**Hand-over after the customer visit: low drive base for indoor logistics**

The customer sells robot building blocks from a catalogue to labs and small integrators. Their buyers keep building their own carriers to run under carts and racks, and want a ready one: a flat, battery-powered drive base that carries a module on top. They expect to sell 300 a year.

**Work**
- Payload 150 kg. Its centre stays within 150 mm fore or aft and 100 mm sideways of the middle, and no more than 100 mm above the mounting surface.
- 2 m/s on the level, 3.5 hours on a charge.
- Dry ramps of 8 degrees, up to 10 m long. It must also stand on them, powered or dead.
- Door sills of 10 mm and lift gaps of 25 mm.
- Turns on the spot within a 1 m circle.

**Limits**
- At most 800 long, 680 wide and 190 mm high, so that it passes under their racks.
- At most 65 kg, for two people to lift.
- Dry indoor floors; IP22.

**Must fit**
- Their modules bolt down with DIN 508 nuts for 8 mm T-slots, in two rows 230 mm apart.
- The module takes 24 V at up to 5 A from the base and commands it over CAN. A radio handset is used for setting up.
- The battery must come out without disturbing the module's mounting points.

**Safety**
People walk beside it. Anyone at either side must be able to stop it. It must also stop by itself when either end touches something. Where the module has no safety scanner, the base may creep.

**Money and shop**
Works cost should stay under 3,500 euro, with no more than 30,000 euro of tooling in all. We are a sheet-metal and machining shop. There is no money for press tools, and two people assemble.

**Design reasoning**

**1. What the ramp asks of two driven wheels**

I budget 55 kg for the base, so 205 kg laden. An 8 degree ramp pulls back with 205 × 9.81 × sin 8° = 280 N. Rolling, at 2% of the weight, adds 40 N. The base must turn on the spot, so two driven wheels sit near mid-length and steer by their difference in speed; castors carry the ends. On a 125 mm tyre each wheel needs 320 × 0.0625 / 2 = 10 N m on the ramp and about 1.3 on the level.

The tyre fits under a deck at 150 mm with 15 mm of upward travel. At the brief's full height it could grow to about 146 mm, but would then need 11.7 N m, while the castors would still set the limit at sills.

**2. Keeping the drive wheels pressed down**

- *Six wheels fixed to the frame.* At the ramp's foot, castors 250 mm either side of the middle leave the drive wheels 250 × tan 4° = 17 mm in the air.
- *Sprung drive wheels.* A laden climb needs about 250 N on each tyre. Two such springs would take 500 N of the empty base's 540 N, and its castors would carry almost nothing.
- *Linked arms, chosen.* On each side a rocker pivots at x = 180. It carries the drive wheel 186 mm behind the pivot and the front castor 70 mm ahead. The rear castor's arm pivots at x = -106, and its toe presses on the rocker through a rubber link.

With equal loads F at the castors' swivels, each tyre gets F × (70 + 75 × 144/211) / 186 = 0.65 F. So the two tyres together carry about a quarter of the weight, whatever the payload. The wheel can move 16 mm down and 15 mm up before rubber buffers meet the frame.

**3. Arms and pivots**

Rockers are two 6 mm S355 cheeks joined by 8 mm pads. The castor arm is one 12 mm plate. With the load at a rear corner, one rear castor carries about 900 N. Its wheels trail 20 mm behind the swivel, so the toe presses with 900 × 164/211 = 700 N.

Both arms turn on flanged composite bushes on 25 mm shafts that cross the frame. The front one is loaded most: with the load at a front corner and the castor turned outward, it sees about 850 × 90 + 350 × 129 = 122 N m at the boss face, or 79 MPa. Each boss grips over a land of only 14 mm, so the shaft still goes in when welding has pulled the bosses slightly askew.

The castors are bought: twin-wheel, 75 mm, 100 kg each. In a 25 mm gap the wheel sinks 2 mm.

**4. Motors in the hubs**

A geared motor inboard of the wheel competes with the arms. They fill the space from the frame wall at y = 108 to 202. Even at 680 mm wide, about 69 mm would remain up to the tyre. So the motor goes into the wheel, without gearing.

At 2 m/s the wheel turns at 306 rpm, where 400 W gives 12.5 N m against the 10 needed. Continuous torque is 5 N m, so the laden ramp is short-time duty: 10 m at 0.3 m/s takes 33 s. The way down, at creep, takes 100 s at (280 - 40) × 0.0625 / 2 = 7.5 N m, and heats the motors 7.5² × 100 / (10² × 33) = 1.7 times as much, though still less than the 90 s at 10 N m that they stand. Starting uphill at 1 m/s² takes 205 × 0.0625 / 2 + 10 = 16.4 N m, against a peak of 18.

The hub is 6061, turned with magnet and bearing seats in one chucking. It runs on a 6902 and a 6904 bearing. The axle is 42CrMo4, hollow for the leads.

**5. Standing on the ramp**

Holding takes 280 × 0.0625 / 2 = 8.8 N m a wheel, more than the motor gives continuously, and a dead base has no motor at all. Each wheel therefore has a spring-applied 15 N m brake. Its plate takes the torque straight to the rocker's cheek.

**6. A frame from flat plates**

The cost aim and the shop decide this. A cast frame needs patterns and large machining set-ups for 300 pieces. Laser-cut S355 needs neither, and its tabs and slots jig the welding. A 4 mm floor tray, two 4 mm walls and 6 mm top bars make the box. Module loads pass from the rails through the top bars into the walls and shaft bosses.

**7. The module's side**

Two 6063 rails at 230 mm centres carry the T-slots. At about 320 m a year they justify an extrusion die. Each has five sunk M5 screws through the deck into a top bar. The hatch opening between them is 179 mm wide, for a 176 mm battery.

The module's plugs sit in a recess of the rear panel, so that they stay inside the rear bumper even when it is pressed.

**8. Touch and stop**

Both end shells are bumpers: 2 mm steel on sprung sliders with 8 mm of stroke, each in front of a safety edge that opens after 2.5 mm. Braking at 1.2 m/s² from 0.1 m/s takes 4.2 mm of the remaining 5.5. That sets the creep speed. A longer stroke would cost length at both ends and castor room. It is needed all the same, for sills and the climb ask for 0.3 m/s: 2.5 + 37.5 = 40 mm plus the reaction's travel, with deeper safety edges; the 800 mm length allows 57.

A socket takes the module's scanner contacts; a bridging plug there holds the base to creep. A stop button on each side works two channels. Both drives brake, and a timed circuit then cuts their power.

**9. Power and cables**

A 24 V, 45 Ah lithium-ion battery sits in the centre bay. Lithium iron phosphate would stand more charges, but in this case it holds only 30 Ah, and full use takes 240 × 3.5 / 24 = 35 Ah before losses. The shafts at both ends bar a longer case. The 63 cells, size 21700 and 5 Ah each, stand nine by seven at a pitch of 22.5 mm, so they take 203 × 158 of its 216 × 176 mm. Two drives held to 26 A each share a 60 A fuse and a contactor. They are bolted to the floor tray for cooling. Cables run forward in clips inside the walls. Motor and brake leads make a slack loop at each rocker.

**Making at 300 a year**
- Frame and arms: laser, brake, weld, then tap most threads; bush seats are bored after welding; powder coat.
- Skins: DC01 side panels and shells, 5052 deck and hatch; laser and brake, edges brushed, powder coat.
- Motor parts and axles: turned and milled; axle seats ground.
- Moulds only where sheet can't do it: tyre, lamp bezel, rail cap.
- Bought: motor kits, brakes, bearings, castors, drives, battery, switchgear.

**Order of assembly**
1. Fit shafts, drives and switchgear to the coated frame.
2. Build each motor with its brake and clamp it to its rocker from below.
3. Lay the castor arm into the rocker, slide the pair onto both shafts, fit the end washers.
4. Add electronics, rear panel, safety edges and harness.
5. Fit side panels with sliders, then shells, deck and rails.
6. Lower the battery in, strap it, plug it in, close the hatch.

For service, four clamp screws and two brake-plate screws free a motor once it is unplugged.

**Check against the brief**

| Target | Verdict |
|---|---|
| 800 × 680 × 190 mm | Met: 702 × 610 × 169, over stop buttons and rails |
| 65 kg | Met: about 55 kg, of which frame and shafts 17, arms 9, skin and rails 9, bought parts 16, the rest 4 |
| 150 kg in its zone | To be tested: the worst castor carries about 900 N of its 981 on the level, and may pass that on the ramp; a castor rated for that load, once worked out, must replace it |
| 2 m/s | Met by motor power: rolling takes 80 W of the 320 that both give continuously; needs the scanner |
| 3.5 h | Not shown: 45 × 24 = 1,080 Wh allows 309 W on average. Rolling takes 80 W at full speed, the module 120, the brake coils 40; motors and drives lose 27 at an assumed 75% efficiency, and contactor, lamps and boards take about 12: 279 W in all. A battery that has lost a tenth of its charge with age falls short, and starts and ramps come on top. Holding the lifted brakes at half voltage would save 30 W; whether brakes and drives allow it is to be worked out |
| 8 degree ramp, 10 m | Torque met at 0.3 m/s; missed at creep speed, where the climb takes 100 s against the motors' 90; motor heat and grip to be tested |
| Standing on it | Brake torque met: 15 against 8.8 N m; nose down, the held wheels ease the tyres to about 340 N, so 280 N takes a friction of 0.8: the arms must load them more, then grip to be tested |
| 10 mm sill | Missed at creep speed; to be tested at 0.3 m/s |
| 25 mm gap | To be tested: the castor sinks only 2 mm, but must climb out under load |
| Turn within 1 m | Met: about 0.81 m |
| T-slots, 230 mm | Met: rails at 230 mm; the 8.2 mm slot, 16.5 × 7.5 mm inside, takes the nut's 13 × 6 mm foot |
| 24 V 5 A, CAN | CAN met; 5 A is the full rating of both fuse and socket, so a steady 5 A needs a larger fuse and socket, and is then to be tested. The voltage is the battery's own, up to 29.4 V: does the customer's module stand that, or must a converter go in? |
| Radio handset | To be tested: the body shades the rear aerial ahead |
| Battery removal | Met only where the hatch stays free: rails stay on, but a module that covers the hatch must come off; does the customer accept that? |
| Stop from either side | Reach met: a button on each; a laden stop on the level takes 246 - 40 = 206 N from tyres carrying about 370 in braking, a friction of nearly 0.6, to be tested; a laden stop downhill, though gentler, lacks grip until the tyres carry more, and is then to be tested |
| Stop on touch | Missed downhill, where a laden base lacks the grip to stop within the stroke, and the gentler braking takes 17 mm against the 5.5 left in it; to be tested on the level, where only 1.3 mm is left for reaction |
| IP22 | To be tested |
| 3,500 euro; 30,000 euro tooling | Not costed: parts, hours and tools must be priced before release; served by the plate frame, bought castors and few moulds |

The main trade-off is grip. The tyres carry only a quarter of the weight, so the laden ramp needs a friction of about 0.7 at steady speed, and more to start or brake. Stopping downhill at 1.2 m/s² takes 280 + 246 - 40 = 486 N from tyres carrying about 500 at rest on the level and less in braking, which lifts them, so a laden base could slide into someone. The arms must load the tyres more; how is to be worked out, as the front castors may lift and the battery leaves the front shaft only about 20 mm to move back. Even then, with the load forward, such a stop tips most of the weight onto the front castors, however the arms are set. So the controller, with a tilt sensor on its board, holds the base to creep down ramps and sets the drives to brake there at 0.3 m/s²: from 0.1 m/s that takes 17 mm, which only the longer bumper stroke will allow, and 280 + 62 - 40 = 302 N. Braking at 1.2 m/s² on the level feels to the sensor like a 7 degree ramp down, and would soften that very stop, so the controller takes the wheels' measured deceleration out of the reading. The sensor feels a ramp only once the base tips onto it, so the module must slow to creep before the crest. The model below lacks the changes still to be worked out, to grip, castors, bumpers and the module's supply, and these hold up its release. Sills and ramps must be taken nose first.

design.py (build123d, millimetres) builds the pieces and their assembly, and ends with product, the parts list, where each made piece names the folder of its shop programs. Its other words: bodies: what moves as one, the first standing still; joins: how the copies of a body hold; joints: a tree, each at 0 in the pose drawn; holds_by: the pair that keeps a setting, or hand, or load; stops: copies that meet at the end of a range; followers: pushed along until they touch; rolls: how it runs on the floor; springs: their two ends; cables: drawn only; order: each copy with the way it comes from, and how far; show: about six seconds of the product at work; along: threaded on before the wire is fixed; pushed: stays until it is moved on; bends: pressed aside as the other moves; carries: the load of its use; yearly: how many are made in a year; spec: the ratings, loads, sizes and flows of such a product; drives: what moves each axis; tools: tool points with their payload. Part 1 of 4:

FILE: design.py
"""Indoor drive base for 150 kg: two hub motors and four castors on linked swing arms, under a welded steel frame."""

import math

from build123d import *


LENGTH, WIDTH, HEIGHT, TRACK = 702, 610, 169, 517.4
SIDES = (1, -1)  # left, right; also front, rear
CLEAR = {3: 3.4, 4: 4.5, 5: 5.5, 6: 6.6, 8: 9}  # clearance holes by thread
PITCH = {3: 0.5, 4: 0.7, 5: 0.8, 6: 1, 8: 1.25}
BASE = (Align.CENTER, Align.CENTER, Align.MIN)
HUNG = (Align.CENTER, Align.CENTER, Align.MAX)

# Skin
SKIN, SKIN_BEND = 2, 2
EDGE_BREAK = 0.3  # the cut edges of deck, hatch, shells, kick plates, side panels, floor tray and rocker cheeks are brushed to this radius before coating; drawn square
KICK_T, KICK_LOW, KICK_TOP, KICK_FOOT, KICK_HEAD = 1, 31, 55.5, 148, 126
FLANK, NOSE = 290, LENGTH / 2 - KICK_T
CORNER_X, FACET, CORNER_R = 280, 30, 30
NOSE_HALF = FLANK - (NOSE - CORNER_X) / math.tan(math.radians(FACET))
SHELL_LOW, BROW = 29.5, 121.8
STROKE, SLIDE_PLAY = 8, 0.5  # each end shell is a sprung bumper that gives this far
LOW_LIP, LOW_LIP_X, LOW_LIP_ARC = 27, 231, 48  # the front shell's lower edge steps down round each corner
RIB_HALF, RIB_DEEP, RELIEF = 138, 14, 3  # its lower edge is folded in behind the kick plate
RIB_SCREW_Y, RIB_HOLE = 100, 4.8  # screw heads under the fold
RIB_BAR = (10, 2 * RIB_HALF - 8, 4)  # the bar that they hold stiffens the face
RIB_X = NOSE - RIB_DEEP + RIB_BAR[0] / 2
DECK_Z, CREASE, SLOPE, DECK_BEND = 150, 290, 26, 4
DECK_END, DECK_CORNER = NOSE - STROKE - 1, CORNER_X - STROKE  # the deck stands back from the shells by their stroke
DECK_TOP, SHELL_TOP = DECK_Z + SKIN, DECK_Z - SLIDE_PLAY
FALL = math.tan(math.radians(SLOPE))
EDGE_X, EDGE_LEAN, STEP_Z, STEP_X, FOOT_X = 153.5, 15, 75, 174.5, 206.5
WINDOW_AT, WINDOW_W, WINDOW_H = (174.5, 114.3), 29, 24
SHELL_SCREWS = [(188, 142), (153, 84), (203, 52)]
SILL_Z, SILL_HALF, MOUTH_HALF = 96, 110, 125
TAB_Y, TAB_W, TAB_H = 144.5, 21, 1.6
NOTCH_X, NOTCH_HALF = 307, 96
RING_Z, RING_D, RING_THREAD = 72, 27, 22
PORT_Z, PORT_HALF, PORT_SILL = 84, 90, 64  # opening behind the rear panel
WELL_X, WELL_HALF = -276, 88  # notch in the deck's tail, over the load's sockets
REACH_HALF, REACH_SILL = 120, 58  # notch in the rear shell, a finger's width clear of every plug
PANEL_HALF, PANEL_LOW, PANEL_FLANGE, FLANGE_HALF = 215, 33, 24, 166
PANEL_Y = FLANK - SKIN - SLIDE_PLAY
PANEL_SCREW_X, PANEL_SCREW_Z = 103, (109, 136)  # upper row
CUTOUT_AT, CUTOUT_W, CUTOUT_H = (-124, 54), 56, 28
GUARD_AT, GUARD, GUARD_SCREWS = (-128.5, CUTOUT_AT[1]), (12, 34, 4), 22  # the bar across the cut-out
STAY_X, STAY_W = -82, 16  # a screw head under the panel's edge, behind the wheel
STOP_AT, STOP_THREAD, STOP_HEAD, STOP_TRAVEL = (-120, 124), 16, 27, 4
STOP_NUT_ROOM = 31
STOP_RISE = WIDTH / 2 - PANEL_Y
DECK_SCREW_X, DECK_SCREW_Y = (-155, 0, 155), 273
CLINCH_HOLE, STANDOFF_HOLE = 5.4, 4.2

# Bumper guides
SLIDER_X, SLIDER_Y, SLIDER_TAB = 140, PANEL_Y - SKIN - SLIDE_PLAY, 16
RUNNER_D, RUNNER_L, RUNNER_PLAY, SETTING = 7.1, 5, 0.3, 1.5  # the guide screws set each shell this far either way
GUIDE_Y, GUIDE_Z = 272, PANEL_SCREW_Z[0]
SPRING_WIRE, SPRING_D, SPRING_COILS, SPRING_FREE = 1, 8.5, 22, 82  # 24 N at rest, 32 N at the end of the stroke

# Service hatch between the rails, over battery and fuses
HATCH_X, HATCH_HALF, HATCH_LAP, HATCH_END = (-238, 204), 89.5, 5, 16
HATCH_EAR_X, HATCH_SCREW_Y, HATCH_CORNER = -110, 82, 8
GASKET_T, GASKET_SQUEEZE = 1, 0.15
HATCH_Z = DECK_TOP + GASKET_T - GASKET_SQUEEZE

# Rails
RAIL_Y, RAIL_W, RAIL_L, RAIL_H = 115, 40, 530, HEIGHT - DECK_TOP
SLOT_GAP, SLOT_W, SLOT_LIP, RAIL_WEB = 8.2, 16.5, 4.5, 5  # T-slot 8, for M4 to M8 slot nuts
RAIL_SCREW_X, RAIL_ACCESS, RAIL_SINK = (-240, -120, 0, 120, 240), 12.5, 11.4  # ISO 10642 M5, sunk into the slot's floor
NUT_ENTRY, NUT_ENTRY_R = 26, 3  # DIN 508 nuts go in over the rearmost screw
PEG_Y, PEG_D, PEG_L, PEG_PLAY = 14, 4.2, 5, 0.1
PEG_SLOT = 5.2  # one peg locates a cap; the other lies in a slot and only keeps it from turning
CAP_TOP, CAP_FOOT, CAP_WALL, DRAFT = 5.5, 16, 2, 1
CAP_H, CAP_GAP, CAP_L = 16, 0.8, 15  # the gate's vestige, under the cap, clears the deck

# Lamp
LAMP_X, LAMP_Z, PANE_W, PANE_H, PANE_T, PANE_PITCH = 320, 114.5, 62, 17, 3, 63.5
BEZEL_FLARE = 0.66
BEZEL_WALL, BEZEL_BACK, BEZEL_HEEL, BEZEL_FLANGE = 2.5, 310, 305, 8
BEZEL_CORNER, BEZEL_ROOT = BEZEL_WALL / 2, 0.6  # radii between its walls, and at the root of its light box
LAMP_BOARD, LAMP_SCREW_Y, LAMP_LEAD = (23, 206), 98, (5, 60)

# Wheels
AXLE_X, TYRE_D, TYRE_IN, TYRE_OUT, RIM_D, RECESS_D = -6, 125, -23, 23.5, 97.4, 82
AXLE_Z = TYRE_D / 2
CASTOR_X, FRONT_Y, REAR_Y, TRAIL = 250, 200, 184, 20
CASTOR_D, CASTOR_W, CASTOR_GAP, CASTOR_HUB = 75, 18, 12, 43
CASTOR_H, CASTOR_PLATE, CASTOR_BOLTS = 100, (70, 52, 6), (52, 34)

# Hub motor, along its axis from the tyre's middle, outward positive
HUB_D, HUB_BORE, HUB_FACE, HUB_FLOOR, HUB_POCKET, HUB_BOSS = 112, 100, 24, 14, (90, 20), 40
HUB_RELIEF, HUB_LAND = HUB_FLOOR + 0.5, 33  # outside this land, the bearing's boss lies back with the encoder ring
COVER_PCD, COVER_SCREWS, COVER_FLANGE, COVER_FLOOR, COVER_END, SPIGOT_L = 106, 6, 3, -26, -41, 3
OUTER_BEARING, INNER_BEARING, SEAL = (15, 28, 7), (20, 37, 9), (20, 30, 5)  # 6902, 6904, DIN 3760
BEARING_PRESS, HUB_FLOAT = 0.02, 0.3  # the outer rings turn: pressed to a shoulder, with retaining compound; the inner rings slide on h6 seats
CARRIER_PRESS, SPIGOT_PLAY, GLUE_PLAY = 0.05, 0.1, 0.04
STATOR_D, STATOR_BORE, STACK, TEETH, MAGNETS, AIR_GAP = 89, 56, (-17, 13), 27, 30, 0.5
WINDING = (-21.5, 18.5)
CARRIER_WEB, CARRIER_BORE, CARRIER_CUP, CARRIER_FLANGE = (-7, 7), 22, 48, 60
CARRIER_HOLE, CARRIER_HOLE_R, READER_SCREWS = 8, 19, (9, 21)
AXLE_END, AXLE_COLLAR, AXLE_BORE, AXLE_BORE_L, AXLE_FLAT = -107, 26, 11, 88, 8.5
MOTOR_CABLE, SLEEVE_L = 9, 14
WIRE_SLOT, KEY = (8, -25, -9), (6, 12)
HALL_RADII, HALL_ARC, HALL_TURN, HALL_LEAD_R, BOARD_T = (17, 45.3), 96, 180, 20.5, 1.6
LATCH, LATCH_R, LATCH_PINS, LATCH_HOLE = (1.5, 4.1, 3), 43.55, 1.27, 0.75  # flat TO-92, in the slots' mouths at the air gap
LATCH_ANGLES = [k * 3 * 360 / TEETH for k in (-1, 0, 1)]
TYRE_KEYS, TYRE_KEY = (-8, 5), (4, 1.5)  # grooves in the hub that key the rubber: width, depth

# Circlip DIN 471 22 x 1.2, before the stator carrier
CIRCLIP_T = 1.2  # ring thickness
CIRCLIP_LUG = 4.2  # height of the lugs, across the ring
CIRCLIP_B = 2.8  # ring's width opposite the gap
CIRCLIP_HOLE = 2  # plier holes
CIRCLIP_WIDE = 4  # width of a lug, along the ring
CIRCLIP_GROOVE = 21  # groove diameter
CIRCLIP_GAP = 3.6  # gap between the lugs, fitted
CIRCLIP_SLOT = 1.3  # groove width

# Swing arms
# On each side a rocker on the front shaft carries the drive wheel behind its pivot and the front castor ahead of it.
# The rear castor's arm swings on the rear shaft and reaches forward over the axle, where its toe bears on the rocker through a rubber link.
# So both castors press the drive wheel down, wherever the load stands and however the floor bends, and the frame neither rears nor rolls.
ROCKER_X, ROCKER_Z, PIVOT_X, PIVOT_Z, LINK_X = 180, 82, -106, 66, 105
PIVOT_Y, ARM_Y, CLAMP_Y, BUFFER_Y = 168, 176, 175.5, 154.5
SHAFT_D, SHAFT_PLAY, END_PLAY, SHAFT_THREAD = 25, 0.04, 0.5, 20
BUSH_OD, BUSH_L, BUSH_FLANGE, BUSH_WALL = 28, 21.5, 35, 1.5  # ISO 3547, sold oversize for an H7 bore
TUBE_D, TUBE_SPIGOT, TUBE_L = 42, 38, 72
PIVOT_HALF = TUBE_L / 2 + BUSH_WALL + END_PLAY
CHEEK_T, CHEEK_GAP, CHEEK_EYE, CHEEK_LOW, CHEEK_WAIST = 6, 56, 24, 37, 91
CHEEK_Y = PIVOT_Y + CHEEK_GAP / 2 + CHEEK_T
ARM_T, ARM_EYE, ARM_NECK, ARM_TOP, TOE_TOP, TOE_R, TOE_SLOPE = 12, 28, 97, 142, 92, 25, 12
PAD_T, PAD_NOTCH, TAB_L, TAB_PLAY = 8, 6, 30, 0.2
CASTOR_PAD, AXLE_PAD_L, AXLE_PAD_Z, LINK_PAD_L, LINK_PAD_Z = (56, 76), 62, 90, 40, 42
PAD_TOP, AXLE_PAD_TOP, LINK_PAD_TOP = CASTOR_H + PAD_T, AXLE_PAD_Z + PAD_T, LINK_PAD_Z + PAD_T
SEAT_L, SEAT_W, SEAT_LOW, CLAMP_T, CLAMP_BOLTS = 60, 40, AXLE_Z - AXLE_FLAT + 0.5, 15, (44, 26)
CAP_SIZE, CLAMP_Z = (SEAT_L + 4, SEAT_W + 2), AXLE_Z - AXLE_FLAT - CLAMP_T
DOWEL_D, DOWEL_L = 6, 16
WASHER_D, WASHER_T = 35, 4
BUFFER_D, BUFFER_H, FRONT_BUFFER_X, LINK_D, LINK_H, BUFFER_STUD = 25, 30, 240, 30, 20, PAD_T - 1

# Wheel brake: springs apply it and its coil lifts it
BRAKE_D, BRAKE_L, BRAKE_BORE, BRAKE_PCD, BRAKE_SCREWS, BRAKE_SINK = 94, 19, 54, 85, 3, 2.4
DISC_D, DISC_T, DISC_AT, DISC_PLAY = 74, 4.5, 11.9, 0.1
SQUARE, SQUARE_D, SQUARE_L = 42, 50, 7  # on the motor's cover; the disc floats on it
BRAKE_PLATE_T, BRAKE_ANCHORS, BRAKE_LEAD, BRAKE_LEAD_HOLE = 4, [(65, 70), (85, 70)], (32, 54), CARRIER_HOLE
BRAKE_Y = CHEEK_Y + BRAKE_PLATE_T

# Frame
FLOOR_Z, FLOOR_T, FLOOR_HALF = 30, 4, 116
LIP_FROM, LIP_X, LIP_HALF, LIP_TOP = 304, 323.5, 165, 56
FLOOR_TOP = FLOOR_Z + FLOOR_T
WALL_Y, WALL_T, WALL_END, WALL_TAIL = 104, 4, 314, 110
WALL_OUT = WALL_Y + WALL_T
BAR_T, BAR_Y, WING_W, WING_TIP, WING_ROOT = 6, 135, 50, BUFFER_Y + BUFFER_D / 2, 20
BAR_REAR, BAR_FRONT = -282, CREASE - 1
WALL_TOP = DECK_Z - BAR_T
FLOOR_TABS, BAR_TABS, CROSS_TAB_Y = (-280, -180, 0, 150, 290), (-180, -60, 60, 180), 50
BULKHEAD_X, CROSS_X, STERN_X, CROSS_TOP, CROSS_WINDOW = 202, -126, -LIP_X, 100, (130, 34)
BULKHEAD_FACE = BULKHEAD_X + WALL_T
BOSS_D, BOSS_SPIGOT, BOSS_L = 40, 36, PIVOT_Y - PIVOT_HALF - WALL_OUT
BOSS_BORE, BOSS_LAND, BOSS_RELIEF = 25.2, 14, 27  # the short lands take the shaft with each boss 0.9 degrees askew
SET_SCREW_AT = BOSS_L - BOSS_LAND / 2
OUTRIGGER_X, OUTRIGGER_LOW, OUTRIGGER_TIP, OUTRIGGER_TAB = 76, 101, 110, 20
OUTRIGGER_Z = (OUTRIGGER_LOW + WALL_TOP) / 2
SPRING_L = SLIDER_X - OUTRIGGER_X - WALL_T
GROMMET_AT, GROMMET_D = (-185, OUTRIGGER_Z), 25

# Electrics
BATTERY, BATTERY_X, POLE_Y, POLE_Z, POLE_PLUG_L = (216, 176, 100), 37, 68, 116, 26
FOAM, FOAM_CORNER, FOAM_GAP, SIDE_FOAM_Z = (200, 50, 8), 5, 6, 72  # only the floor's pads are squeezed; two on each wall just touch the battery
BATTERY_Z = FLOOR_TOP + FOAM_GAP
STRAP_Y, STRAP_W, STRAP_SCREW, STRAP_FOOT = 44, 25, 122, 128
DRIVE, DRIVE_AT, DRIVE_SCREWS = (80, 90, 30), (259, 58.5), (92, 70)
MOTOR_SOCKET_Z, SOCKET_NECK, MOTOR_SOCKET, MOTOR_PLUG = 17, 5, (18, 6), (16, 40)  # the neck passes the wall; socket: thread, length; plug: to its elbow, from there
RESISTOR, RESISTOR_AT, RESISTOR_SCREWS = (76, 30, 13), (52, 85), 88
PLATE, PLATE_X, PLATE_SCREWS, STANDOFF_L = (128, 196), -250, (112, 184), 10
BOARD_Z = FLOOR_TOP + STANDOFF_L
CONTROLLER, CONTROLLER_AT = (70, 150), (-278, 0)
POWER_BOARD, POWER_AT = (48, 100), (-213, 35)
BOARD_INSET = 5
FOOT_T = 4  # the screwed feet of drives and switchgear
FUSE_AT, FUSE_SCREWS, FUSE_STUDS, FEED_X = (-145, 48), 64, 40, -22
CONTACTOR_AT, CONTACTOR_SCREWS = (-156, -24), 46
POST_AT, POST_SCREWS = (-145, -POLE_Y), 28
RECEIVER_AT = (-213, -62)
REAR_X, REAR_HALF, REAR_LOW, REAR_SCREW_Y, REAR_SCREW_Z = STERN_X - SKIN, 103, 57, 96, (66, 92)
RECESS_X, RECESS_SILL, RECESS_FLOOR, RECESS_Z = -262, 108, 111, 130  # the load's plugs and their cables' bends stay inside the pressed bumper; the floor drains aft
SWITCH_Y, GAUGE_Y, CHARGE_Y, AERIAL_Y, ACCESSORY_Y, SAFETY_Y = -50, -8, 76, -76, 50, -50
SWITCH_THREAD, GAUGE_BODY, ACCESSORY_THREAD, CHARGE_THREAD, AERIAL_THREAD = 19, (45, 26), 16, 20, 6
EDGE, EDGE_Z, EDGE_LEAD_Y = (24, 320, 14), 48, -95  # 0.5 behind the shell, across all its flat face; it opens 2 further on
BOOT_D, BOOT_L = 6, FLOOR_T + 2
RUN_D, RUN_Y, RUN_Z, RUN_PITCH, RUNS, CLIP_X = 5, 98, 123.5, 7, 4, (-90, 50, 190)  # the cables to the nose, one above the other inside each wall, and their clips
NOSE_PLUG, NOSE_PLUG_AT = (10, 40, 8), (252, 96, 108)
# Plugs on the controller: name, (series, poles, x, y) from the board's middle. Only leads that may change places without harm have like plugs.
CONTROLLER_PLUGS = {"front edge": ("PH", 3, 28, -60), "right drive": ("XH", 8, 28, -38), "right stop": ("PH", 5, 28, -18), "coil": ("XH", 5, 28, -3), "left stop": ("XH", 4, 28, 12),
                    "left drive": ("XH", 8, 28, 32), "nose": ("XH", 3, 28, 56), "rear edge": ("PH", 3, -12, -61), "receiver": ("PH", 4, -12, -47), "gauge": ("PH", 4, -12, -30),
                    "host": ("PH", 2, -12, 36), "supply": ("XH", 2, 14, 60), "safety": ("XH", 6, 14, -58)}
CONNECTORS = {("XH", 2): "Two-pole connector", ("XH", 3): "Three-pole connector", ("XH", 4): "Four-pole connector", ("XH", 5): "Five-pole connector", ("XH", 6): "Six-pole connector",
              ("XH", 8): "Eight-pole connector", ("PH", 2): "Small two-pole connector", ("PH", 3): "Small three-pole connector", ("PH", 4): "Small four-pole connector", ("PH", 5): "Small five-pole connector"}
POWER_PLUGS = {"logic": (-16, -33), "accessory": (-16, -11), "switch": (-16, 11), "charge": (-16, 33), "battery": (16, 33)}
PIN_PITCH, PLUG_AMPS = {"XH": 2.5, "PH": 2}, {"XH": 3, "PH": 2}  # JST
HEADER, PLUG = {"XH": (5.75, 2.4, 7), "PH": (4.5, 1.9, 6)}, {"XH": (4.1, 0.7, 10), "PH": (3.4, 0.7, 8)}  # width, length beyond a pitch a pole, height
POWER_PLUG_H, POWER_PIN_PITCH, POWER_PIN_HOLE = 18, 5, 2.7  # XT30


def folded(points, thick, radius):
    """Section of a bent sheet: one face runs through the points, the metal lies to their left."""
    line = [Vector(p) for p in points]
    left = [Vector(0, 0, 1).cross((b - a).normalized()) for a, b in zip(line, line[1:])]
    other = [p + (m + n) * thick / (1 + m.dot(n)) for p, m, n in zip(line, [left[0], *left], [*left, left[-1]])]
    with BuildSketch() as section:
        Polygon(*line, *reversed(other), align=None)
        for k in range(1, len(line) - 1):
            inner, outer = (other, line) if left[k - 1].cross(left[k]).Z > 0 else (line, other)
            fillet(section.vertices().sort_by_distance(outer[k])[0], radius + thick)
            fillet(section.vertices().sort_by_distance(inner[k])[0], radius)
    return section.sketch


def outline(*points):
    """A polygon; a third number rounds that corner."""
    with BuildSketch() as shape:
        Polygon(*[p[:2] for p in points], align=None)
        for p in points:
            if len(p) > 2:
                fillet(shape.vertices().sort_by_distance((*p[:2], 0))[0], p[2])
    return shape.sketch


def both(*half):
    """The points of a half outline, and their mirror image in x."""
    return [*half, *[(-p[0], *p[1:]) for p in reversed(half)]]


def mirrored(*half):
    """The points of a half outline, and their mirror image in y."""
    return [*half, *[(p[0], -p[1], *p[2:]) for p in reversed(half)]]


def turned(*points):
    """Half section of a round piece about Z, as (radius, z)."""
    return Plane.XZ * outline(*points)


def facing(at, z, x=None):
    """A place whose z points that way."""
    return Plane(origin=at, x_dir=x, z_dir=z).location


def grid(size, at=(0, 0)):
    return [(at[0] + i * size[0] / 2, at[1] + j * size[1] / 2) for i in SIDES for j in SIDES]


def along(at, size):
    """Two screws that lie size = (dx, dy) apart."""
    return [(at[0] + s * size[0] / 2, at[1] + s * size[1] / 2) for s in SIDES]


def board_holes(size, at=(0, 0)):
    return grid([s - 2 * BOARD_INSET for s in size], at)


# ---------------------------------------------------------------- skin
def end_shell():
    lean, a = math.tan(math.radians(EDGE_LEAN)), math.radians(FACET)
    facet = Plane((CORNER_X, -FLANK, 0), (math.sin(a), math.cos(a), 0), (math.cos(a), -math.sin(a), 0))
    fall_from = (CREASE - 0.3 - CORNER_X) / math.sin(a)
    fall_to = fall_from + (DECK_Z - BROW) / FALL / math.sin(a)
    knee, fold_z = EDGE_X - (DECK_Z - STEP_Z) * lean, SHELL_LOW + SKIN + SKIN_BEND
    (x, z), shift = WINDOW_AT, WINDOW_H / 2 * lean
    with BuildPart() as shell:
        plan = folded([(knee - 10, -FLANK), (CORNER_X, -FLANK), (NOSE, -NOSE_HALF), (NOSE, 0)], SKIN, CORNER_R - SKIN)
        extrude(Plane.XY.offset(SHELL_LOW) * plan, SHELL_TOP - SHELL_LOW, dir=(0, 0, 1))
        with BuildSketch(facet.offset(5)):  # the top edge falls with the deck
            add(outline((fall_from, DECK_Z), (fall_to, BROW), (LENGTH, BROW), (LENGTH, HEIGHT), (fall_from, HEIGHT)))
        extrude(amount=-100, mode=Mode.SUBTRACT)
        with BuildSketch(Plane.XZ):
            add(outline((0, SHELL_LOW), (FOOT_X + 10, SHELL_LOW), (FOOT_X + 10, DECK_Z), (0, DECK_Z)))
            add(outline((FOOT_X, SHELL_LOW, 5), (CORNER_X, SHELL_LOW), (CORNER_X, SHELL_TOP), (EDGE_X, SHELL_TOP, 3), (knee, STEP_Z, 5), (STEP_X, STEP_Z, 3)), mode=Mode.SUBTRACT)
            add(outline(*[(x + i * WINDOW_W / 2 + j * shift, z + j * WINDOW_H / 2, 4) for i, j in ((-1, -1), (1, -1), (1, 1), (-1, 1))]))
            with Locations(*SHELL_SCREWS):
                Circle(CLEAR[4] / 2)
        extrude(amount=FLANK, mode=Mode.SUBTRACT)
        with Locations((NOSE - SKIN / 2, -TAB_Y, BROW)):  # tab in front of the deck's edge
            Box(SKIN, TAB_W, TAB_H, align=BASE)
        with BuildSketch(Plane.YZ.offset(NOSE)):  # room for the fold, with a relief at its end
            add(outline((0, SHELL_LOW), (0, fold_z), (-RIB_HALF, fold_z), (-RIB_HALF, fold_z + RELIEF, 1.4), (-RIB_HALF - RELIEF, fold_z + RELIEF, 1.4), (-RIB_HALF - RELIEF, SHELL_LOW)))
        extrude(amount=-SKIN, mode=Mode.SUBTRACT)
        rib = folded([(NOSE - RIB_DEEP, SHELL_LOW), (NOSE, SHELL_LOW), (NOSE, fold_z + RELIEF)], SKIN, SKIN_BEND)
        extrude(Plane.XZ * rib, RIB_HALF, dir=(0, -1, 0))
        with Locations((RIB_X, -RIB_SCREW_Y, SHELL_LOW + SKIN)):
            Hole(RIB_HOLE / 2, SKIN)
        mirror(about=Plane.XZ)
    return shell.part


def make_front_shell():
    centre = Vector(CORNER_X - CORNER_R * math.tan(math.radians(45 - FACET / 2)), CORNER_R - FLANK)
    lip_end = centre + Vector(0, -2 * CORNER_R).rotate(Axis.Z, LOW_LIP_ARC)
    with BuildPart() as shell:
        add(end_shell())
        with BuildSketch(Plane.XY.offset(LOW_LIP)):
            add(folded([(LOW_LIP_X, -FLANK), (CORNER_X, -FLANK), (NOSE, -NOSE_HALF)], SKIN, CORNER_R - SKIN))
            add(outline((0, centre.Y), (0, -WIDTH), (lip_end.X, lip_end.Y), (centre.X, centre.Y)), mode=Mode.INTERSECT)
            mirror(about=Plane.XZ)
        extrude(amount=SHELL_LOW - LOW_LIP)
        with BuildSketch(Plane.YZ.offset(NOSE)):
            add(outline(*both((SILL_HALF, SILL_Z, 2), (MOUTH_HALF, BROW), (MOUTH_HALF, DECK_Z))))
            with Locations((0, RING_Z)):
                Circle(RING_THREAD / 2 + 0.1)
        extrude(amount=-SKIN, mode=Mode.SUBTRACT)
    return shell.part


def make_rear_shell():
    with BuildPart() as shell:
        add(end_shell())
        with BuildSketch(Plane.YZ.offset(NOSE)):
            add(outline(*both((REACH_HALF, REACH_SILL, 10), (REACH_HALF, DECK_Z))))
        extrude(amount=-SKIN, mode=Mode.SUBTRACT)
    return shell.part


def make_kick_plate():
    with BuildPart() as plate:
        extrude(Plane.YZ * outline(*both((KICK_FOOT, 0, 1), (KICK_HEAD, KICK_TOP - KICK_LOW, 10))), KICK_T, dir=(1, 0, 0))
    return plate.part


def make_rib_bar():
    with BuildPart() as bar:
        Box(*RIB_BAR, align=BASE)
        with Locations(*[(0, s * RIB_SCREW_Y) for s in SIDES]):
            Hole(4 / 2)
    return bar.part


GUARD_HOLES = along(GUARD_AT, (0, GUARD_SCREWS))


def side_panel():
    """The left one, with its outer face on y = 0."""
    bend_z, foot_z = DECK_Z - SKIN - SKIN_BEND, FLOOR_TOP + SKIN + SKIN_BEND
    with BuildPart() as panel:
        section = folded([(0, PANEL_LOW), (0, DECK_Z), (-PANEL_FLANGE, DECK_Z)], SKIN, SKIN_BEND)
        extrude(Plane.YZ * section, FLANGE_HALF, both=True)
        with BuildSketch(Plane.XZ):  # wings behind the shells, with a relief beside the bend
            add(outline(*both((PANEL_HALF, PANEL_LOW, 3), (PANEL_HALF, DECK_Z - 0.5, 3), (FLANGE_HALF + 3, DECK_Z - 0.5), (FLANGE_HALF + 3, bend_z - 3, 1.4), (FLANGE_HALF, bend_z - 3, 1.4), (FLANGE_HALF, bend_z))))
        extrude(amount=SKIN)
        with BuildSketch(Plane.XZ):
            with Locations(CUTOUT_AT):
                RectangleRounded(CUTOUT_W, CUTOUT_H, 5)
            with Locations(*along(GUARD_AT, (0, GUARD_SCREWS + GUARD[0]))):  # ears for the guard bar
                SlotCenterToCenter(GUARD[0], GUARD[0], rotation=90, mode=Mode.SUBTRACT)
            with Locations(*[(s * (x - (STROKE - SETTING) / 2), z) for s in SIDES for x, z in SHELL_SCREWS]):  # the shells' runners slide here
                SlotOverall(STROKE + SETTING + RUNNER_D, RUNNER_D + RUNNER_PLAY)
            with Locations(*GUARD_HOLES, *[(s * PANEL_SCREW_X, z) for s in SIDES for z in PANEL_SCREW_Z]):
                Circle(CLEAR[4] / 2)
            with Locations(STOP_AT):
                Circle(STOP_THREAD / 2 + 0.1)
            with Locations((STAY_X, foot_z)):  # room for the foot's bend, with a relief on each side
                Rectangle(STAY_W + 2 * SKIN, foot_z, align=(Align.CENTER, Align.MAX))
                with Locations(*along((0, 0), (STAY_W + SKIN, 0))):
                    SlotOverall(2 * RELIEF, SKIN, rotation=90)
        extrude(amount=SKIN, mode=Mode.SUBTRACT)
        foot = folded([(-PANEL_FLANGE, FLOOR_TOP), (0, FLOOR_TOP), (0, foot_z + RELIEF)], SKIN, SKIN_BEND)  # lies on the floor's stay
        extrude(Plane.YZ.offset(STAY_X) * foot, STAY_W / 2, both=True)
        with Locations(*[(x, DECK_SCREW_Y - PANEL_Y, DECK_Z) for x in DECK_SCREW_X], (STAY_X, DECK_SCREW_Y - PANEL_Y, FLOOR_TOP + SKIN)):
            Hole(CLINCH_HOLE / 2, SKIN)
    return panel.part


def make_left_panel():
    with BuildPart() as panel:
        add(side_panel())
    return panel.part


def make_right_panel():
    with BuildPart() as panel:
        add(side_panel())
        mirror(about=Plane.XZ, mode=Mode.REPLACE)
    return panel.part


def make_guard_bar():
    with BuildPart() as bar:
        with BuildSketch():
            RectangleRounded(*GUARD[:2], 2)
            with Locations(*along((0, 0), (0, GUARD_SCREWS))):
                Circle(4 / 2, mode=Mode.SUBTRACT)
        extrude(amount=GUARD[2])
    return bar.part


def slider():
    """Carries a shell's three runners behind the side panel; the front left one, with its outer face on y = 0."""
    root, tip = SLIDER_X + SKIN + SKIN_BEND + 1, GUIDE_Y - SLIDER_Y - SLIDER_TAB / 2
    (top_x, _), (_, middle_z), (low_x, low_z) = SHELL_SCREWS
    with BuildPart() as plate:
        section = folded([(root, 0), (SLIDER_X, 0), (SLIDER_X, tip)], SKIN, SKIN_BEND)
        extrude(Plane.XY.offset(GUIDE_Z) * section, SLIDER_TAB / 2, both=True)
        with BuildSketch(Plane.XZ):
            add(outline((root, middle_z - 5, 6), (low_x - 2, low_z - 8, 6), (low_x + 10, low_z - 8, 6), (top_x + 8, SHELL_TOP, 6), (top_x - 6, SHELL_TOP, 6), (root, GUIDE_Z + SLIDER_TAB / 2)))
            with Locations(*SHELL_SCREWS):
                Circle(RUNNER_D / 2, mode=Mode.SUBTRACT)
        extrude(amount=SKIN)
        with Locations(facing((SLIDER_X, GUIDE_Y - SLIDER_Y, GUIDE_Z), (-1, 0, 0))):
            Hole(CLEAR[5] / 2, SKIN)
    return plate.part


def make_left_slider():
    with BuildPart() as plate:
        add(slider())
    return plate.part


def make_right_slider():
    with BuildPart() as plate:
        add(slider())
        mirror(about=Plane.XZ, mode=Mode.REPLACE)
    return plate.part


def make_bumper_spring():
    return ring(SPRING_D - 2 * SPRING_WIRE, SPRING_D, SPRING_L)


HATCH_EAR = [(HATCH_EAR_X + x, y, r) for x, y, r in both((-14, HATCH_HALF, 3), (-7, HATCH_SCREW_Y - 8, 6))]
HATCH_OPENING = mirrored((HATCH_X[0], HATCH_HALF, HATCH_CORNER), *HATCH_EAR, (HATCH_X[1], HATCH_HALF, HATCH_CORNER))
HATCH_OUTLINE = mirrored(*[(x - s * HATCH_END, HATCH_HALF + HATCH_LAP, HATCH_CORNER) for x, s in zip(HATCH_X, SIDES)])
HATCH_HOLES = mirrored(*[(x, HATCH_SCREW_Y) for x in (HATCH_X[0] - HATCH_END / 2, HATCH_EAR_X, HATCH_X[1] + HATCH_END / 2)])


def hatch_plan():
    with BuildSketch() as plan:
        add(outline(*HATCH_OUTLINE))
        with Locations(*HATCH_HOLES):
            Circle(CLEAR[4] / 2, mode=Mode.SUBTRACT)
    return plan.sketch


def make_hatch():
    with BuildPart() as hatch:
        extrude(hatch_plan(), SKIN, dir=(0, 0, 1))
    return hatch.part


def make_hatch_gasket():
    with BuildPart() as gasket:
        extrude(hatch_plan(), GASKET_T, dir=(0, 0, 1))
        extrude(outline(*HATCH_OPENING), GASKET_T, dir=(0, 0, 1), mode=Mode.SUBTRACT)
    return gasket.part


def make_deck():
    a, facet = math.radians(SLOPE), math.tan(math.radians(FACET))
    bend = DECK_BEND * math.tan(a / 2)
    half = FLANK - (CREASE - DECK_CORNER) / facet
    flap = (DECK_END - CREASE) / math.cos(a)
    tip = FLANK - (DECK_END + 0.5 - DECK_CORNER) / facet
    flaps = [Plane((s * CREASE, 0, 0), (s * math.cos(a), 0, -math.sin(a)), (s * math.sin(a), 0, math.cos(a))) for s in SIDES]
    with BuildPart() as deck:
        section = folded(both((-DECK_END, -(DECK_END - CREASE) * FALL), (-CREASE, 0)), SKIN, DECK_BEND)
        extrude(Plane.XZ * section, half, both=True)
        with BuildSketch():
            add(outline(*both((CREASE - bend, half), (DECK_CORNER, FLANK, CORNER_R))))
            mirror(about=Plane.XZ)
        extrude(amount=SKIN)
        with BuildSketch(*flaps):
            add(outline((bend, half), (flap, tip), (flap + 5, tip), (flap + 5, FLANK), (bend, FLANK)))
            mirror(about=Plane.XZ)
        extrude(amount=SKIN, mode=Mode.SUBTRACT)
        with BuildSketch(flaps[0]):  # notch over the lamp
            back, mouth = ((x - CREASE) / math.cos(a) for x in (NOTCH_X, NOSE - SKIN))
            add(outline(*mirrored((mouth, MOUTH_HALF), (back, NOTCH_HALF, 2))))
        extrude(amount=SKIN, mode=Mode.SUBTRACT)
        with BuildSketch():  # the load's cables come up here
            add(outline(*mirrored((-NOSE, WELL_HALF), (WELL_X, WELL_HALF, HATCH_CORNER))))
        extrude(amount=DECK_Z - BROW, both=True, mode=Mode.SUBTRACT)
        with BuildSketch():  # under the hatch
            add(outline(*HATCH_OPENING))
            with Locations(*HATCH_HOLES):
                Circle(CLINCH_HOLE / 2)
        extrude(amount=SKIN, mode=Mode.SUBTRACT)
        with Locations(*[(x, s * RAIL_Y, SKIN) for x in RAIL_SCREW_X for s in SIDES]):
            Hole(CLEAR[6] / 2, SKIN)
        with Locations(*[(x, s * DECK_SCREW_Y, SKIN) for x in DECK_SCREW_X for s in SIDES]):
            Hole(CLEAR[5] / 2, SKIN)  # a size up, for the welded frame's tolerance
    return deck.part


def rail_section():
    under = RAIL_H - SLOT_LIP
    with BuildSketch() as section:
        add(outline(*both((RAIL_W / 2, 0, 1), (RAIL_W / 2, RAIL_H, 1))))
        add(outline(*both((6, RAIL_WEB, 0.5), (SLOT_W / 2, RAIL_WEB + 2.5, 0.5), (SLOT_W / 2, under, 0.5), (SLOT_GAP / 2, under, 0.5), (SLOT_GAP / 2, RAIL_H))), mode=Mode.SUBTRACT)
        with Locations((PEG_Y, RAIL_H / 2)):
            Circle(PEG_D / 2, mode=Mode.SUBTRACT)
        with Locations((-PEG_Y, RAIL_H / 2)):
            SlotOverall(PEG_SLOT, PEG_D, mode=Mode.SUBTRACT)
    return section.sketch


def make_rail():
    with BuildPart() as rail:
        extrude(Plane.YZ * rail_section(), RAIL_L / 2, both=True)
        with Locations(*[(x, 0, RAIL_H) for x in RAIL_SCREW_X]):
            Hole(RAIL_ACCESS / 2, SLOT_LIP + 1)
        with Locations(*[(x, 0, RAIL_WEB) for x in RAIL_SCREW_X]):
            Cone(CLEAR[5] / 2, RAIL_SINK / 2, (RAIL_SINK - CLEAR[5]) / 2, align=HUNG, mode=Mode.SUBTRACT)
            Hole(CLEAR[5] / 2, RAIL_WEB)
        with BuildSketch(Plane.XY.offset(RAIL_H)):
            with Locations((RAIL_SCREW_X[0], 0)):
                RectangleRounded(NUT_ENTRY, SLOT_W, NUT_ENTRY_R)
        extrude(amount=-SLOT_LIP - 1, mode=Mode.SUBTRACT)
    return rail.part


def cap_body(inset):
    """The rail cap's outside, or with its wall as inset, its hollow."""
    back = inset * math.hypot(1, (CAP_FOOT - CAP_TOP) / RAIL_H)
    with BuildPart() as body:
        with BuildSketch(Plane.YZ):
            with Locations((0, CAP_GAP + CAP_H / 2)):
                RectangleRounded(RAIL_W - 2 * inset, CAP_H - 2 * inset, 1)
        extrude(amount=CAP_L - inset, taper=DRAFT)
        split(bisect_by=Plane((CAP_FOOT - back, 0, 0), z_dir=(RAIL_H, 0, CAP_FOOT - CAP_TOP)), keep=Keep.BOTTOM)
    return body.part


def make_rail_cap():
    with BuildPart() as cap:
        add(cap_body(0))
        add(cap_body(CAP_WALL), mode=Mode.SUBTRACT)
        with BuildSketch(Plane.YZ) as pegs:
            with Locations(*[(s * PEG_Y, RAIL_H / 2) for s in SIDES]):
                Circle((PEG_D - PEG_PLAY) / 2)
        extrude(amount=CAP_FOOT, taper=-DRAFT)
        add(cap_body(0), mode=Mode.INTERSECT)
        extrude(pegs.sketch, -PEG_L, taper=DRAFT / 2)
        chamfer(cap.edges().group_by(Axis.X)[0], 0.5)
    return cap.part


def recess(wall):
    """The lamp's recess, or with a wall, the bezel's outside."""
    mouth, low, high = NOSE - SKIN, LAMP_Z - PANE_H / 2 - 1.5, LAMP_Z + PANE_H / 2 + 1.5
    lean = (MOUTH_HALF - SILL_HALF) / (BROW - SILL_Z)
    with BuildPart() as room:
        side = outline((mouth, SILL_Z - wall), (mouth, DECK_Z), (NOTCH_X - 10 - 1.4 * wall, DECK_Z), (LAMP_X - wall, high - wall / 2), (LAMP_X - wall, low - wall / 1.4))
        extrude(Plane.XZ * side, FLANK, both=True)
        for s in SIDES:
            split(bisect_by=Plane((mouth, s * SILL_HALF, SILL_Z), z_dir=(-BEZEL_FLARE, s, -lean)).offset(wall), keep=Keep.BOTTOM)
        corners = room.edges().filter_by_position(Axis.X, 0, mouth - 1)
        fillet([edge for edge in corners if edge.center().Z < LAMP_Z + 1 or (edge.center().Z < DECK_Z - 1 and abs(edge.center().Y) > 1)], BEZEL_CORNER + wall)
    return room.part


UNDER_DECK = Plane((CREASE, 0, DECK_Z), z_dir=(FALL, 0, 1)).offset(-0.5)
PANES = [(k * PANE_PITCH, LAMP_Z) for k in (-1, 0, 1)]


def pane_seats():
    with BuildPart() as seats:
        with BuildSketch(Plane.YZ.offset(LAMP_X)):
            with Locations(*PANES):
                RectangleRounded(PANE_W + 0.3, PANE_H + 0.3, 1)
        extrude(amount=-PANE_T)
    return seats.part


def make_lamp_bezel():
    root, screws = LAMP_X - 1, [(s * LAMP_SCREW_Y, LAMP_Z) for s in SIDES]
    with BuildPart() as bezel:
        add(recess(BEZEL_WALL))
        with BuildSketch(Plane.YZ.offset(NOSE - SKIN)):  # flange, bonded behind the shell
            add(outline(*both((SILL_HALF + BEZEL_FLANGE, SILL_Z - BEZEL_FLANGE, 3), (MOUTH_HALF + BEZEL_FLANGE, BROW), (MOUTH_HALF, DECK_Z))))
        extrude(amount=-BEZEL_WALL)
        split(bisect_by=UNDER_DECK, keep=Keep.BOTTOM)
        fillet(bezel.edges().filter_by(lambda edge: edge.is_interior).filter_by_position(Axis.X, root + 1, NOSE), BEZEL_CORNER)
        with BuildSketch(Plane.YZ.offset(root)):  # light box
            with Locations((0, LAMP_Z)):
                RectangleRounded(2 * PANE_PITCH + PANE_W + 3, PANE_H + 3, 2.5)
        extrude(amount=BEZEL_BACK - root, taper=DRAFT)
        fillet(bezel.edges(Select.NEW), BEZEL_ROOT)
        with BuildSketch(Plane.YZ.offset(root)):  # bosses for the board
            with Locations(*screws):
                Circle(3.2)
        extrude(amount=BEZEL_BACK - root, taper=DRAFT)
        add(recess(0), mode=Mode.SUBTRACT)
        split(bisect_by=Plane.YZ.offset(BEZEL_HEEL))
        add(pane_seats(), mode=Mode.SUBTRACT)
        with BuildSketch(Plane.YZ.offset(LAMP_X - PANE_T)):
            with Locations(*PANES):
                RectangleRounded(PANE_W - 2, PANE_H - 2, 1)
        extrude(amount=BEZEL_BACK - LAMP_X + PANE_T, taper=-DRAFT, mode=Mode.SUBTRACT)
        with BuildSketch(Plane.YZ.offset(BEZEL_BACK)):
            with Locations(*screws):
                Circle(1.2)
        extrude(amount=9, taper=DRAFT / 2, mode=Mode.SUBTRACT)
    return bezel.part


def make_lamp_pane():
    with BuildPart() as pane:
        with BuildSketch():
            RectangleRounded(PANE_H, PANE_W, 1)
        extrude(amount=PANE_T)
    return pane.part


# ---------------------------------------------------------------- frame
STRAP_HOLES = grid((2 * STRAP_SCREW, 2 * STRAP_Y), (BATTERY_X, 0))
DRIVE_HOLES = [p for s in SIDES for p in grid(DRIVE_SCREWS, (DRIVE_AT[0], s * DRIVE_AT[1]))]
PLATE_HOLES = grid(PLATE_SCREWS, (PLATE_X, 0))
SWITCHGEAR_HOLES = along(FUSE_AT, (0, FUSE_SCREWS)) + along(CONTACTOR_AT, (CONTACTOR_SCREWS, 0)) + along(POST_AT, (0, POST_SCREWS))
STANDOFFS = board_holes(CONTROLLER, CONTROLLER_AT) + board_holes(POWER_BOARD, POWER_AT)
RESISTOR_HOLES = [p for s in SIDES for p in along((s * RESISTOR_AT[0], RESISTOR_AT[1]), (RESISTOR_SCREWS, 0))]
REAR_HOLES = [(s * REAR_SCREW_Y, z) for s in SIDES for z in REAR_SCREW_Z]
FLOOR_HOLES = STRAP_HOLES + DRIVE_HOLES + PLATE_HOLES + SWITCHGEAR_HOLES
SHAFTS = [(ROCKER_X, ROCKER_Z), (PIVOT_X, PIVOT_Z)]


def make_floor_tray():
    with BuildPart() as tray:
        section = folded([(LIP_FROM, 0), (LIP_X, 0), (LIP_X, LIP_TOP - FLOOR_Z)], FLOOR_T, FLOOR_T)  # the lip backs the front safety edge
        extrude(Plane.XZ * section, LIP_HALF, both=True)
        with BuildSketch():  # with a stay for each side panel
            stay = [(STAY_X + x, y, r) for x, y, r in both((STAY_W / 2 + 4, FLOOR_HALF, 6), (STAY_W / 2, PANEL_Y - 2 * SKIN, 4))]
            add(outline(*mirrored((LIP_FROM, FLOOR_HALF), *stay, (STERN_X - 3, FLOOR_HALF, 4))))
        extrude(amount=FLOOR_T)
        with BuildSketch():
            with Locations(*[(x, s * (WALL_Y + WALL_T / 2)) for x in FLOOR_TABS for s in SIDES]):
                Rectangle(TAB_L + TAB_PLAY, WALL_T + TAB_PLAY)
            with Locations(*[(x + WALL_T / 2, s * CROSS_TAB_Y / 2) for x in (STERN_X, CROSS_X, BULKHEAD_X) for s in SIDES]):
                Rectangle(WALL_T + TAB_PLAY, TAB_L / 2 + TAB_PLAY)
            with Locations(*[(STAY_X, s * DECK_SCREW_Y) for s in SIDES]):
                Circle(CLEAR[5] / 2)  # a size up, for the welded frame's tolerance
            with Locations(*FLOOR_HOLES):
                Circle(4 / 2)
        extrude(amount=FLOOR_T, mode=Mode.SUBTRACT)
        with Locations(facing((LIP_X, EDGE_LEAD_Y, EDGE_Z - FLOOR_Z), (1, 0, 0))):
            Hole(BOOT_D / 2, FLOOR_T)
    return tray.part


def make_wall():
    with BuildPart() as wall:
        with BuildSketch():
            add(outline((STERN_X + WALL_T, FLOOR_TOP), (WALL_END, FLOOR_TOP), (WALL_END, LIP_TOP, 3), (BAR_FRONT, SILL_Z, 20), (BAR_FRONT, WALL_TOP), (BAR_REAR, WALL_TOP), (STERN_X + WALL_T, WALL_TAIL, 3)))
            with Locations(*[(x, FLOOR_Z + FLOOR_T / 2) for x in FLOOR_TABS]):
                Rectangle(TAB_L, FLOOR_T)
            with Locations(*[(x, WALL_TOP + BAR_T / 2 - 0.5) for x in BAR_TABS]):
                Rectangle(TAB_L, BAR_T - 1)
            with Locations(*SHAFTS):
                Circle((BOSS_SPIGOT + TAB_PLAY) / 2, mode=Mode.SUBTRACT)
            with Locations(GROMMET_AT):
                Circle(GROMMET_D / 2, mode=Mode.SUBTRACT)
            with Locations((DRIVE_AT[0], FLOOR_TOP + MOTOR_SOCKET_Z)):
                Circle(MOTOR_SOCKET[0] / 2 + 1, mode=Mode.SUBTRACT)
            with Locations(*[(s * (OUTRIGGER_X + WALL_T / 2), OUTRIGGER_Z) for s in SIDES]):
                Rectangle(WALL_T + TAB_PLAY, OUTRIGGER_TAB + TAB_PLAY, mode=Mode.SUBTRACT)
        extrude(amount=WALL_T)
    return wall.part

def make_top_bar():
    """Its two wings take the rocker's buffers."""
    wings = [(middle + x, y, r) for middle in (AXLE_X, FRONT_BUFFER_X) for x, y, r in both((-WING_W / 2, BAR_Y, WING_ROOT), (-WING_W / 2, WING_TIP, 10))]
    with BuildPart() as bar:
        with BuildSketch():
            add(outline((BAR_FRONT, WALL_Y), (BAR_REAR, WALL_Y), (BAR_REAR, BAR_Y, 3), *wings, (BAR_FRONT, BAR_Y, 3)))
            with Locations(*[(x, WALL_Y + WALL_T / 2) for x in BAR_TABS]):
                Rectangle(TAB_L + TAB_PLAY, WALL_T + TAB_PLAY, mode=Mode.SUBTRACT)
            with Locations(*[(x, RAIL_Y) for x in RAIL_SCREW_X]):
                Circle(5 / 2, mode=Mode.SUBTRACT)
        extrude(amount=BAR_T)
    return bar.part


def cross_plate(*half):
    """A plate across the floor, by its half outline, with its tabs."""
    with BuildSketch() as plate:
        add(outline(*both(*half)))
        with Locations(*[(s * CROSS_TAB_Y / 2, FLOOR_Z + FLOOR_T / 2) for s in SIDES]):
            Rectangle(TAB_L / 2, FLOOR_T)
    return plate.sketch


def make_bulkhead():
    """Ties the walls beside the front shaft, and cools the brake resistors."""
    with BuildPart() as bulkhead:
        extrude(cross_plate((WALL_Y, FLOOR_TOP), (WALL_Y, CROSS_TOP)), WALL_T)
        with Locations(*RESISTOR_HOLES):
            Hole(4 / 2)
    return bulkhead.part


def make_cross_member():
    with BuildPart() as member:
        with BuildSketch():
            add(cross_plate((WALL_Y, FLOOR_TOP), (WALL_Y, CROSS_TOP)))
            with Locations((0, PIVOT_Z)):
                SlotOverall(*CROSS_WINDOW, mode=Mode.SUBTRACT)
        extrude(amount=WALL_T)
    return member.part


def make_stern_plate():
    """Closes the walls' ends; its wings back the rear safety edge."""
    with BuildPart() as plate:
        with BuildSketch():
            add(cross_plate((LIP_HALF, FLOOR_TOP, 3), (LIP_HALF, LIP_TOP, 3), (WALL_OUT + WALL_T, LIP_TOP + 10, 8), (WALL_OUT + WALL_T, CROSS_TOP, 3), (PORT_HALF, CROSS_TOP, 3), (PORT_HALF, PORT_SILL, 6)))
            with Locations(*REAR_HOLES):
                Circle(4 / 2, mode=Mode.SUBTRACT)
            with Locations((EDGE_LEAD_Y, EDGE_Z)):
                Circle(BOOT_D / 2, mode=Mode.SUBTRACT)
        extrude(amount=WALL_T)
    return plate.part


def make_outrigger():
    reach, flange = PANEL_Y - SKIN - WALL_OUT, OUTRIGGER_TIP - OUTRIGGER_X
    with BuildPart() as arm:
        extrude(folded([(flange, reach), (0, reach), (0, 0)], WALL_T, WALL_T), (WALL_TOP - OUTRIGGER_LOW) / 2, both=True)
        with Locations((WALL_T / 2, -WALL_T / 2, 0)):
            Box(WALL_T, WALL_T, OUTRIGGER_TAB)
        with Locations(*[facing((PANEL_SCREW_X - OUTRIGGER_X, reach, z - OUTRIGGER_Z), (0, 1, 0)) for z in PANEL_SCREW_Z]):
            Hole(4 / 2, WALL_T)
        with Locations(facing((-STOP_AT[0] - OUTRIGGER_X, reach, 0), (0, 1, 0))):  # clears the stop button's nut, however it is turned
            Hole(STOP_NUT_ROOM / 2, WALL_T)
        with Locations(*[facing((WALL_T, GUIDE_Y - WALL_OUT, s * (GUIDE_Z - OUTRIGGER_Z)), (1, 0, 0)) for s in SIDES]):  # for the guide screw, either way up
            Hole(5 / 2, WALL_T)
    return arm.part


BOSS_INSIDE = [(BOSS_RELIEF / 2 + 0.5, -WALL_T), (BOSS_RELIEF / 2, 0.5 - WALL_T), (BOSS_RELIEF / 2, BOSS_L - BOSS_LAND - 2), (BOSS_BORE / 2, BOSS_L - BOSS_LAND)]


def make_shaft_boss():
    r, spigot = BOSS_BORE / 2, BOSS_SPIGOT / 2
    with BuildPart() as boss:
        revolve(turned((spigot - 0.5, -WALL_T), (spigot, 0.5 - WALL_T), (spigot, 0), (BOSS_D / 2, 0), (BOSS_D / 2, BOSS_L - 0.5), (BOSS_D / 2 - 0.5, BOSS_L),
                       (r + 0.5, BOSS_L), (r, BOSS_L - 0.5), *reversed(BOSS_INSIDE)))
        with BuildSketch(Plane.YZ):
            with Locations((0, SET_SCREW_AT)):
                Circle(8 / 2)
        extrude(amount=-BOSS_D, mode=Mode.SUBTRACT)
    return boss.part


# ---------------------------------------------------------------- swing arms
def tube_end(shoulder):
    """The outside of a pivot's tube, from its end to the shoulder that a plate stops on."""
    spigot, end = TUBE_SPIGOT / 2, TUBE_L / 2
    return [(spigot - 0.5, end), (spigot, end - 0.5), (spigot, shoulder), (TUBE_D / 2, shoulder)]


def pivot_tube(shoulders):
    ends = [[(BUSH_OD / 2, TUBE_L / 2 - 1), (BUSH_OD / 2 + 1, TUBE_L / 2), *tube_end(shoulder)] for shoulder in shoulders]
    with BuildPart() as tube:
        revolve(turned(*ends[0], *[(r, -z) for r, z in reversed(ends[1])]))
    return tube.part


ROCKER_SHOULDERS, ARM_SHOULDERS = (CHEEK_GAP / 2, CHEEK_GAP / 2), (ARM_Y - PIVOT_Y - ARM_T / 2, CHEEK_GAP / 2)


def make_pivot_tube():
    return pivot_tube(ROCKER_SHOULDERS)


def make_arm_tube():
    return pivot_tube(ARM_SHOULDERS)


def make_rocker_cheek():
    """In the frame's x and z. Its waist passes under the front outrigger, and its eye clears the castor's sweep."""
    tail, over, under = AXLE_X - AXLE_PAD_L / 2 - 4, AXLE_PAD_TOP + 10, AXLE_PAD_Z - 12
    back, nose = CASTOR_X - CASTOR_PAD[0] / 2 - TAB_PLAY, CASTOR_X + CASTOR_PAD[0] / 2 - 2
    low = [(tail, under, 4), (AXLE_X + 20, under, 15), (LINK_X - 45, CHEEK_LOW + 9, 30), (LINK_X - 22, CHEEK_LOW, 30), (LINK_X + 32, CHEEK_LOW, 30), (ROCKER_X + 16, ROCKER_Z - 19, CHEEK_EYE), (back, CASTOR_H)]
    high = [(back, PAD_TOP), (nose, PAD_TOP), (nose, PAD_TOP + 12, 4), (back - 10, PAD_TOP + 24, 40), (OUTRIGGER_X + 14, CHEEK_WAIST, 20), (OUTRIGGER_X - 8, CHEEK_WAIST, 20), (AXLE_X + 40, over, 30), (tail, over, 4)]
    with BuildPart() as cheek:
        with BuildSketch():
            add(outline(*low, *high))
            with Locations((CASTOR_X, PAD_TOP)):  # tab into the front pad
                Rectangle(TAB_L, PAD_T - 0.5, align=(Align.CENTER, Align.MAX))
            with Locations((ROCKER_X, ROCKER_Z)):
                Circle((TUBE_SPIGOT + TAB_PLAY) / 2, mode=Mode.SUBTRACT)
            with Locations((AXLE_X, AXLE_PAD_Z + PAD_T / 2), (LINK_X, LINK_PAD_Z + PAD_T / 2)):
                Rectangle(TAB_L + TAB_PLAY, PAD_T + TAB_PLAY, mode=Mode.SUBTRACT)
            with Locations(*BRAKE_ANCHORS):
                Circle(5 / 2, mode=Mode.SUBTRACT)
        extrude(amount=CHEEK_T)
    return cheek.part


def make_castor_arm():
    """In the frame's x and z. It passes under both outriggers and over the axle's pad; its crowned toe rolls on the link."""
    slope, heel, shoulder, under = math.radians(TOE_SLOPE), -CASTOR_X - CASTOR_PAD[0] / 2, -CASTOR_X + CASTOR_PAD[0] / 2, CASTOR_H + 0.5
    tip, back, front = LINK_PAD_TOP + LINK_H + TOE_R - TOE_R / math.cos(slope), AXLE_X - AXLE_PAD_L / 2 - 6, AXLE_X + AXLE_PAD_L / 2 + 8
    sole = lambda reach: (LINK_X + reach, tip + abs(reach) * math.tan(slope))
    toe = [(*sole(-40), 15), (*sole(0), TOE_R), (*sole(LINK_D / 2), 3), (LINK_X + LINK_D / 2, TOE_TOP - 8, 5), (OUTRIGGER_X + 10, TOE_TOP, 20)]
    top = [(OUTRIGGER_X - 6, TOE_TOP, 5), (OUTRIGGER_X - 24, ARM_TOP - 6, 20), (10 - OUTRIGGER_X, ARM_TOP, 15), (4 - OUTRIGGER_X, ARM_NECK, 5), (PIVOT_X - 10, ARM_NECK, 60), (shoulder - 4, PAD_TOP + 22, 30), (heel, PAD_TOP + 8, 4)]
    grip = [(heel, under), (heel + PAD_NOTCH - TAB_PLAY, under), (heel + PAD_NOTCH - TAB_PLAY, PAD_TOP), (shoulder - PAD_NOTCH, PAD_TOP), (shoulder - PAD_NOTCH, under), (shoulder + 4, under, 6)]
    low = [(PIVOT_X - 58, PIVOT_Z + 10, 25), (PIVOT_X - 14, PIVOT_Z - ARM_EYE, ARM_EYE), (PIVOT_X + 14, PIVOT_Z - ARM_EYE, ARM_EYE), (back, PIVOT_Z + 10, 30), (back, AXLE_PAD_TOP + 20, 6), (front, AXLE_PAD_TOP + 13, 15)]
    with BuildPart() as arm:
        with BuildSketch():
            add(outline(*toe, *top, *grip, *low))
            with Locations((PIVOT_X, PIVOT_Z)):
                Circle((TUBE_SPIGOT + TAB_PLAY) / 2, mode=Mode.SUBTRACT)
        extrude(amount=ARM_T / 2, both=True)
    return arm.part


# The pads lie about their middle plane with y outward, and are turned over for the right side
CASTOR_HOLES = grid(CASTOR_BOLTS[::-1])
CLAMP_HOLES, DOWELS = grid(CLAMP_BOLTS), along((0, 0), (CLAMP_BOLTS[0], 0))
AXLE_BUFFER, FRONT_BUFFER, LINK_HOLE = (0, BUFFER_Y - CLAMP_Y), (FRONT_BUFFER_X - CASTOR_X, BUFFER_Y - FRONT_Y), (0, ARM_Y - PIVOT_Y)


def make_castor_pad():
    """Its notches take the castor arm."""
    with BuildPart() as plate:
        with BuildSketch():
            RectangleRounded(*CASTOR_PAD, 4)
            with Locations(*along((0, ARM_Y - REAR_Y), (CASTOR_PAD[0], 0))):
                Rectangle(2 * PAD_NOTCH, ARM_T + TAB_PLAY, mode=Mode.SUBTRACT)
            with Locations(*CASTOR_HOLES):
                Circle(6 / 2, mode=Mode.SUBTRACT)
        extrude(amount=PAD_T / 2, both=True)
    return plate.part


def make_front_pad():
    """Lies under both cheeks, whose tabs go into its slot and its notch."""
    middle, half = PIVOT_Y - FRONT_Y, CASTOR_PAD[0] / 2
    with BuildPart() as plate:
        with BuildSketch():
            add(outline(*both((half, middle - CHEEK_GAP / 2 - CHEEK_T), (half, CASTOR_PAD[1] / 2, 4))))
            with Locations(*along((0, middle), (0, CHEEK_GAP + CHEEK_T))):
                Rectangle(TAB_L + TAB_PLAY, CHEEK_T + TAB_PLAY, mode=Mode.SUBTRACT)
            with Locations(*CASTOR_HOLES, FRONT_BUFFER):
                Circle(6 / 2, mode=Mode.SUBTRACT)
        extrude(amount=PAD_T / 2, both=True)
    return plate.part


def pad(length):
    """Lies between the cheeks, with a tab into each."""
    with BuildSketch() as plate:
        Rectangle(length, CHEEK_GAP)
        Rectangle(TAB_L, CHEEK_GAP + 2 * CHEEK_T)
    return plate.sketch


def make_axle_pad():
    with BuildPart() as plate:
        extrude(Pos(0, PIVOT_Y - CLAMP_Y) * pad(AXLE_PAD_L), PAD_T / 2, both=True)
        with Locations(*CLAMP_HOLES, AXLE_BUFFER):
            Hole(6 / 2)
        with Locations(*DOWELS):
            Hole(DOWEL_D / 2)
    return plate.part


def make_link_pad():
    with BuildPart() as plate:
        extrude(pad(LINK_PAD_L), PAD_T / 2, both=True)
        with Locations(LINK_HOLE):
            Hole(8 / 2)
    return plate.part


def make_axle_seat():
    """Stands on the face that meets the pad, groove up."""
    high, axis = AXLE_PAD_Z - SEAT_LOW, AXLE_PAD_Z - AXLE_Z
    with BuildPart() as seat:
        Box(SEAT_L, SEAT_W, high, align=BASE)
        with BuildSketch(Plane.XZ):
            with Locations((0, axis + INNER_BEARING[0] / 2)):
                SlotCenterToCenter(INNER_BEARING[0], INNER_BEARING[0], rotation=90)
        extrude(amount=SEAT_W, both=True, mode=Mode.SUBTRACT)
        with Locations(*CLAMP_HOLES):
            Hole(CLEAR[6] / 2)
        with Locations(*[facing((x, y, 0), (0, 0, -1)) for x, y in DOWELS]):
            Hole(DOWEL_D / 2 + 0.015, DOWEL_L - PAD_T + 3)
    return seat.part
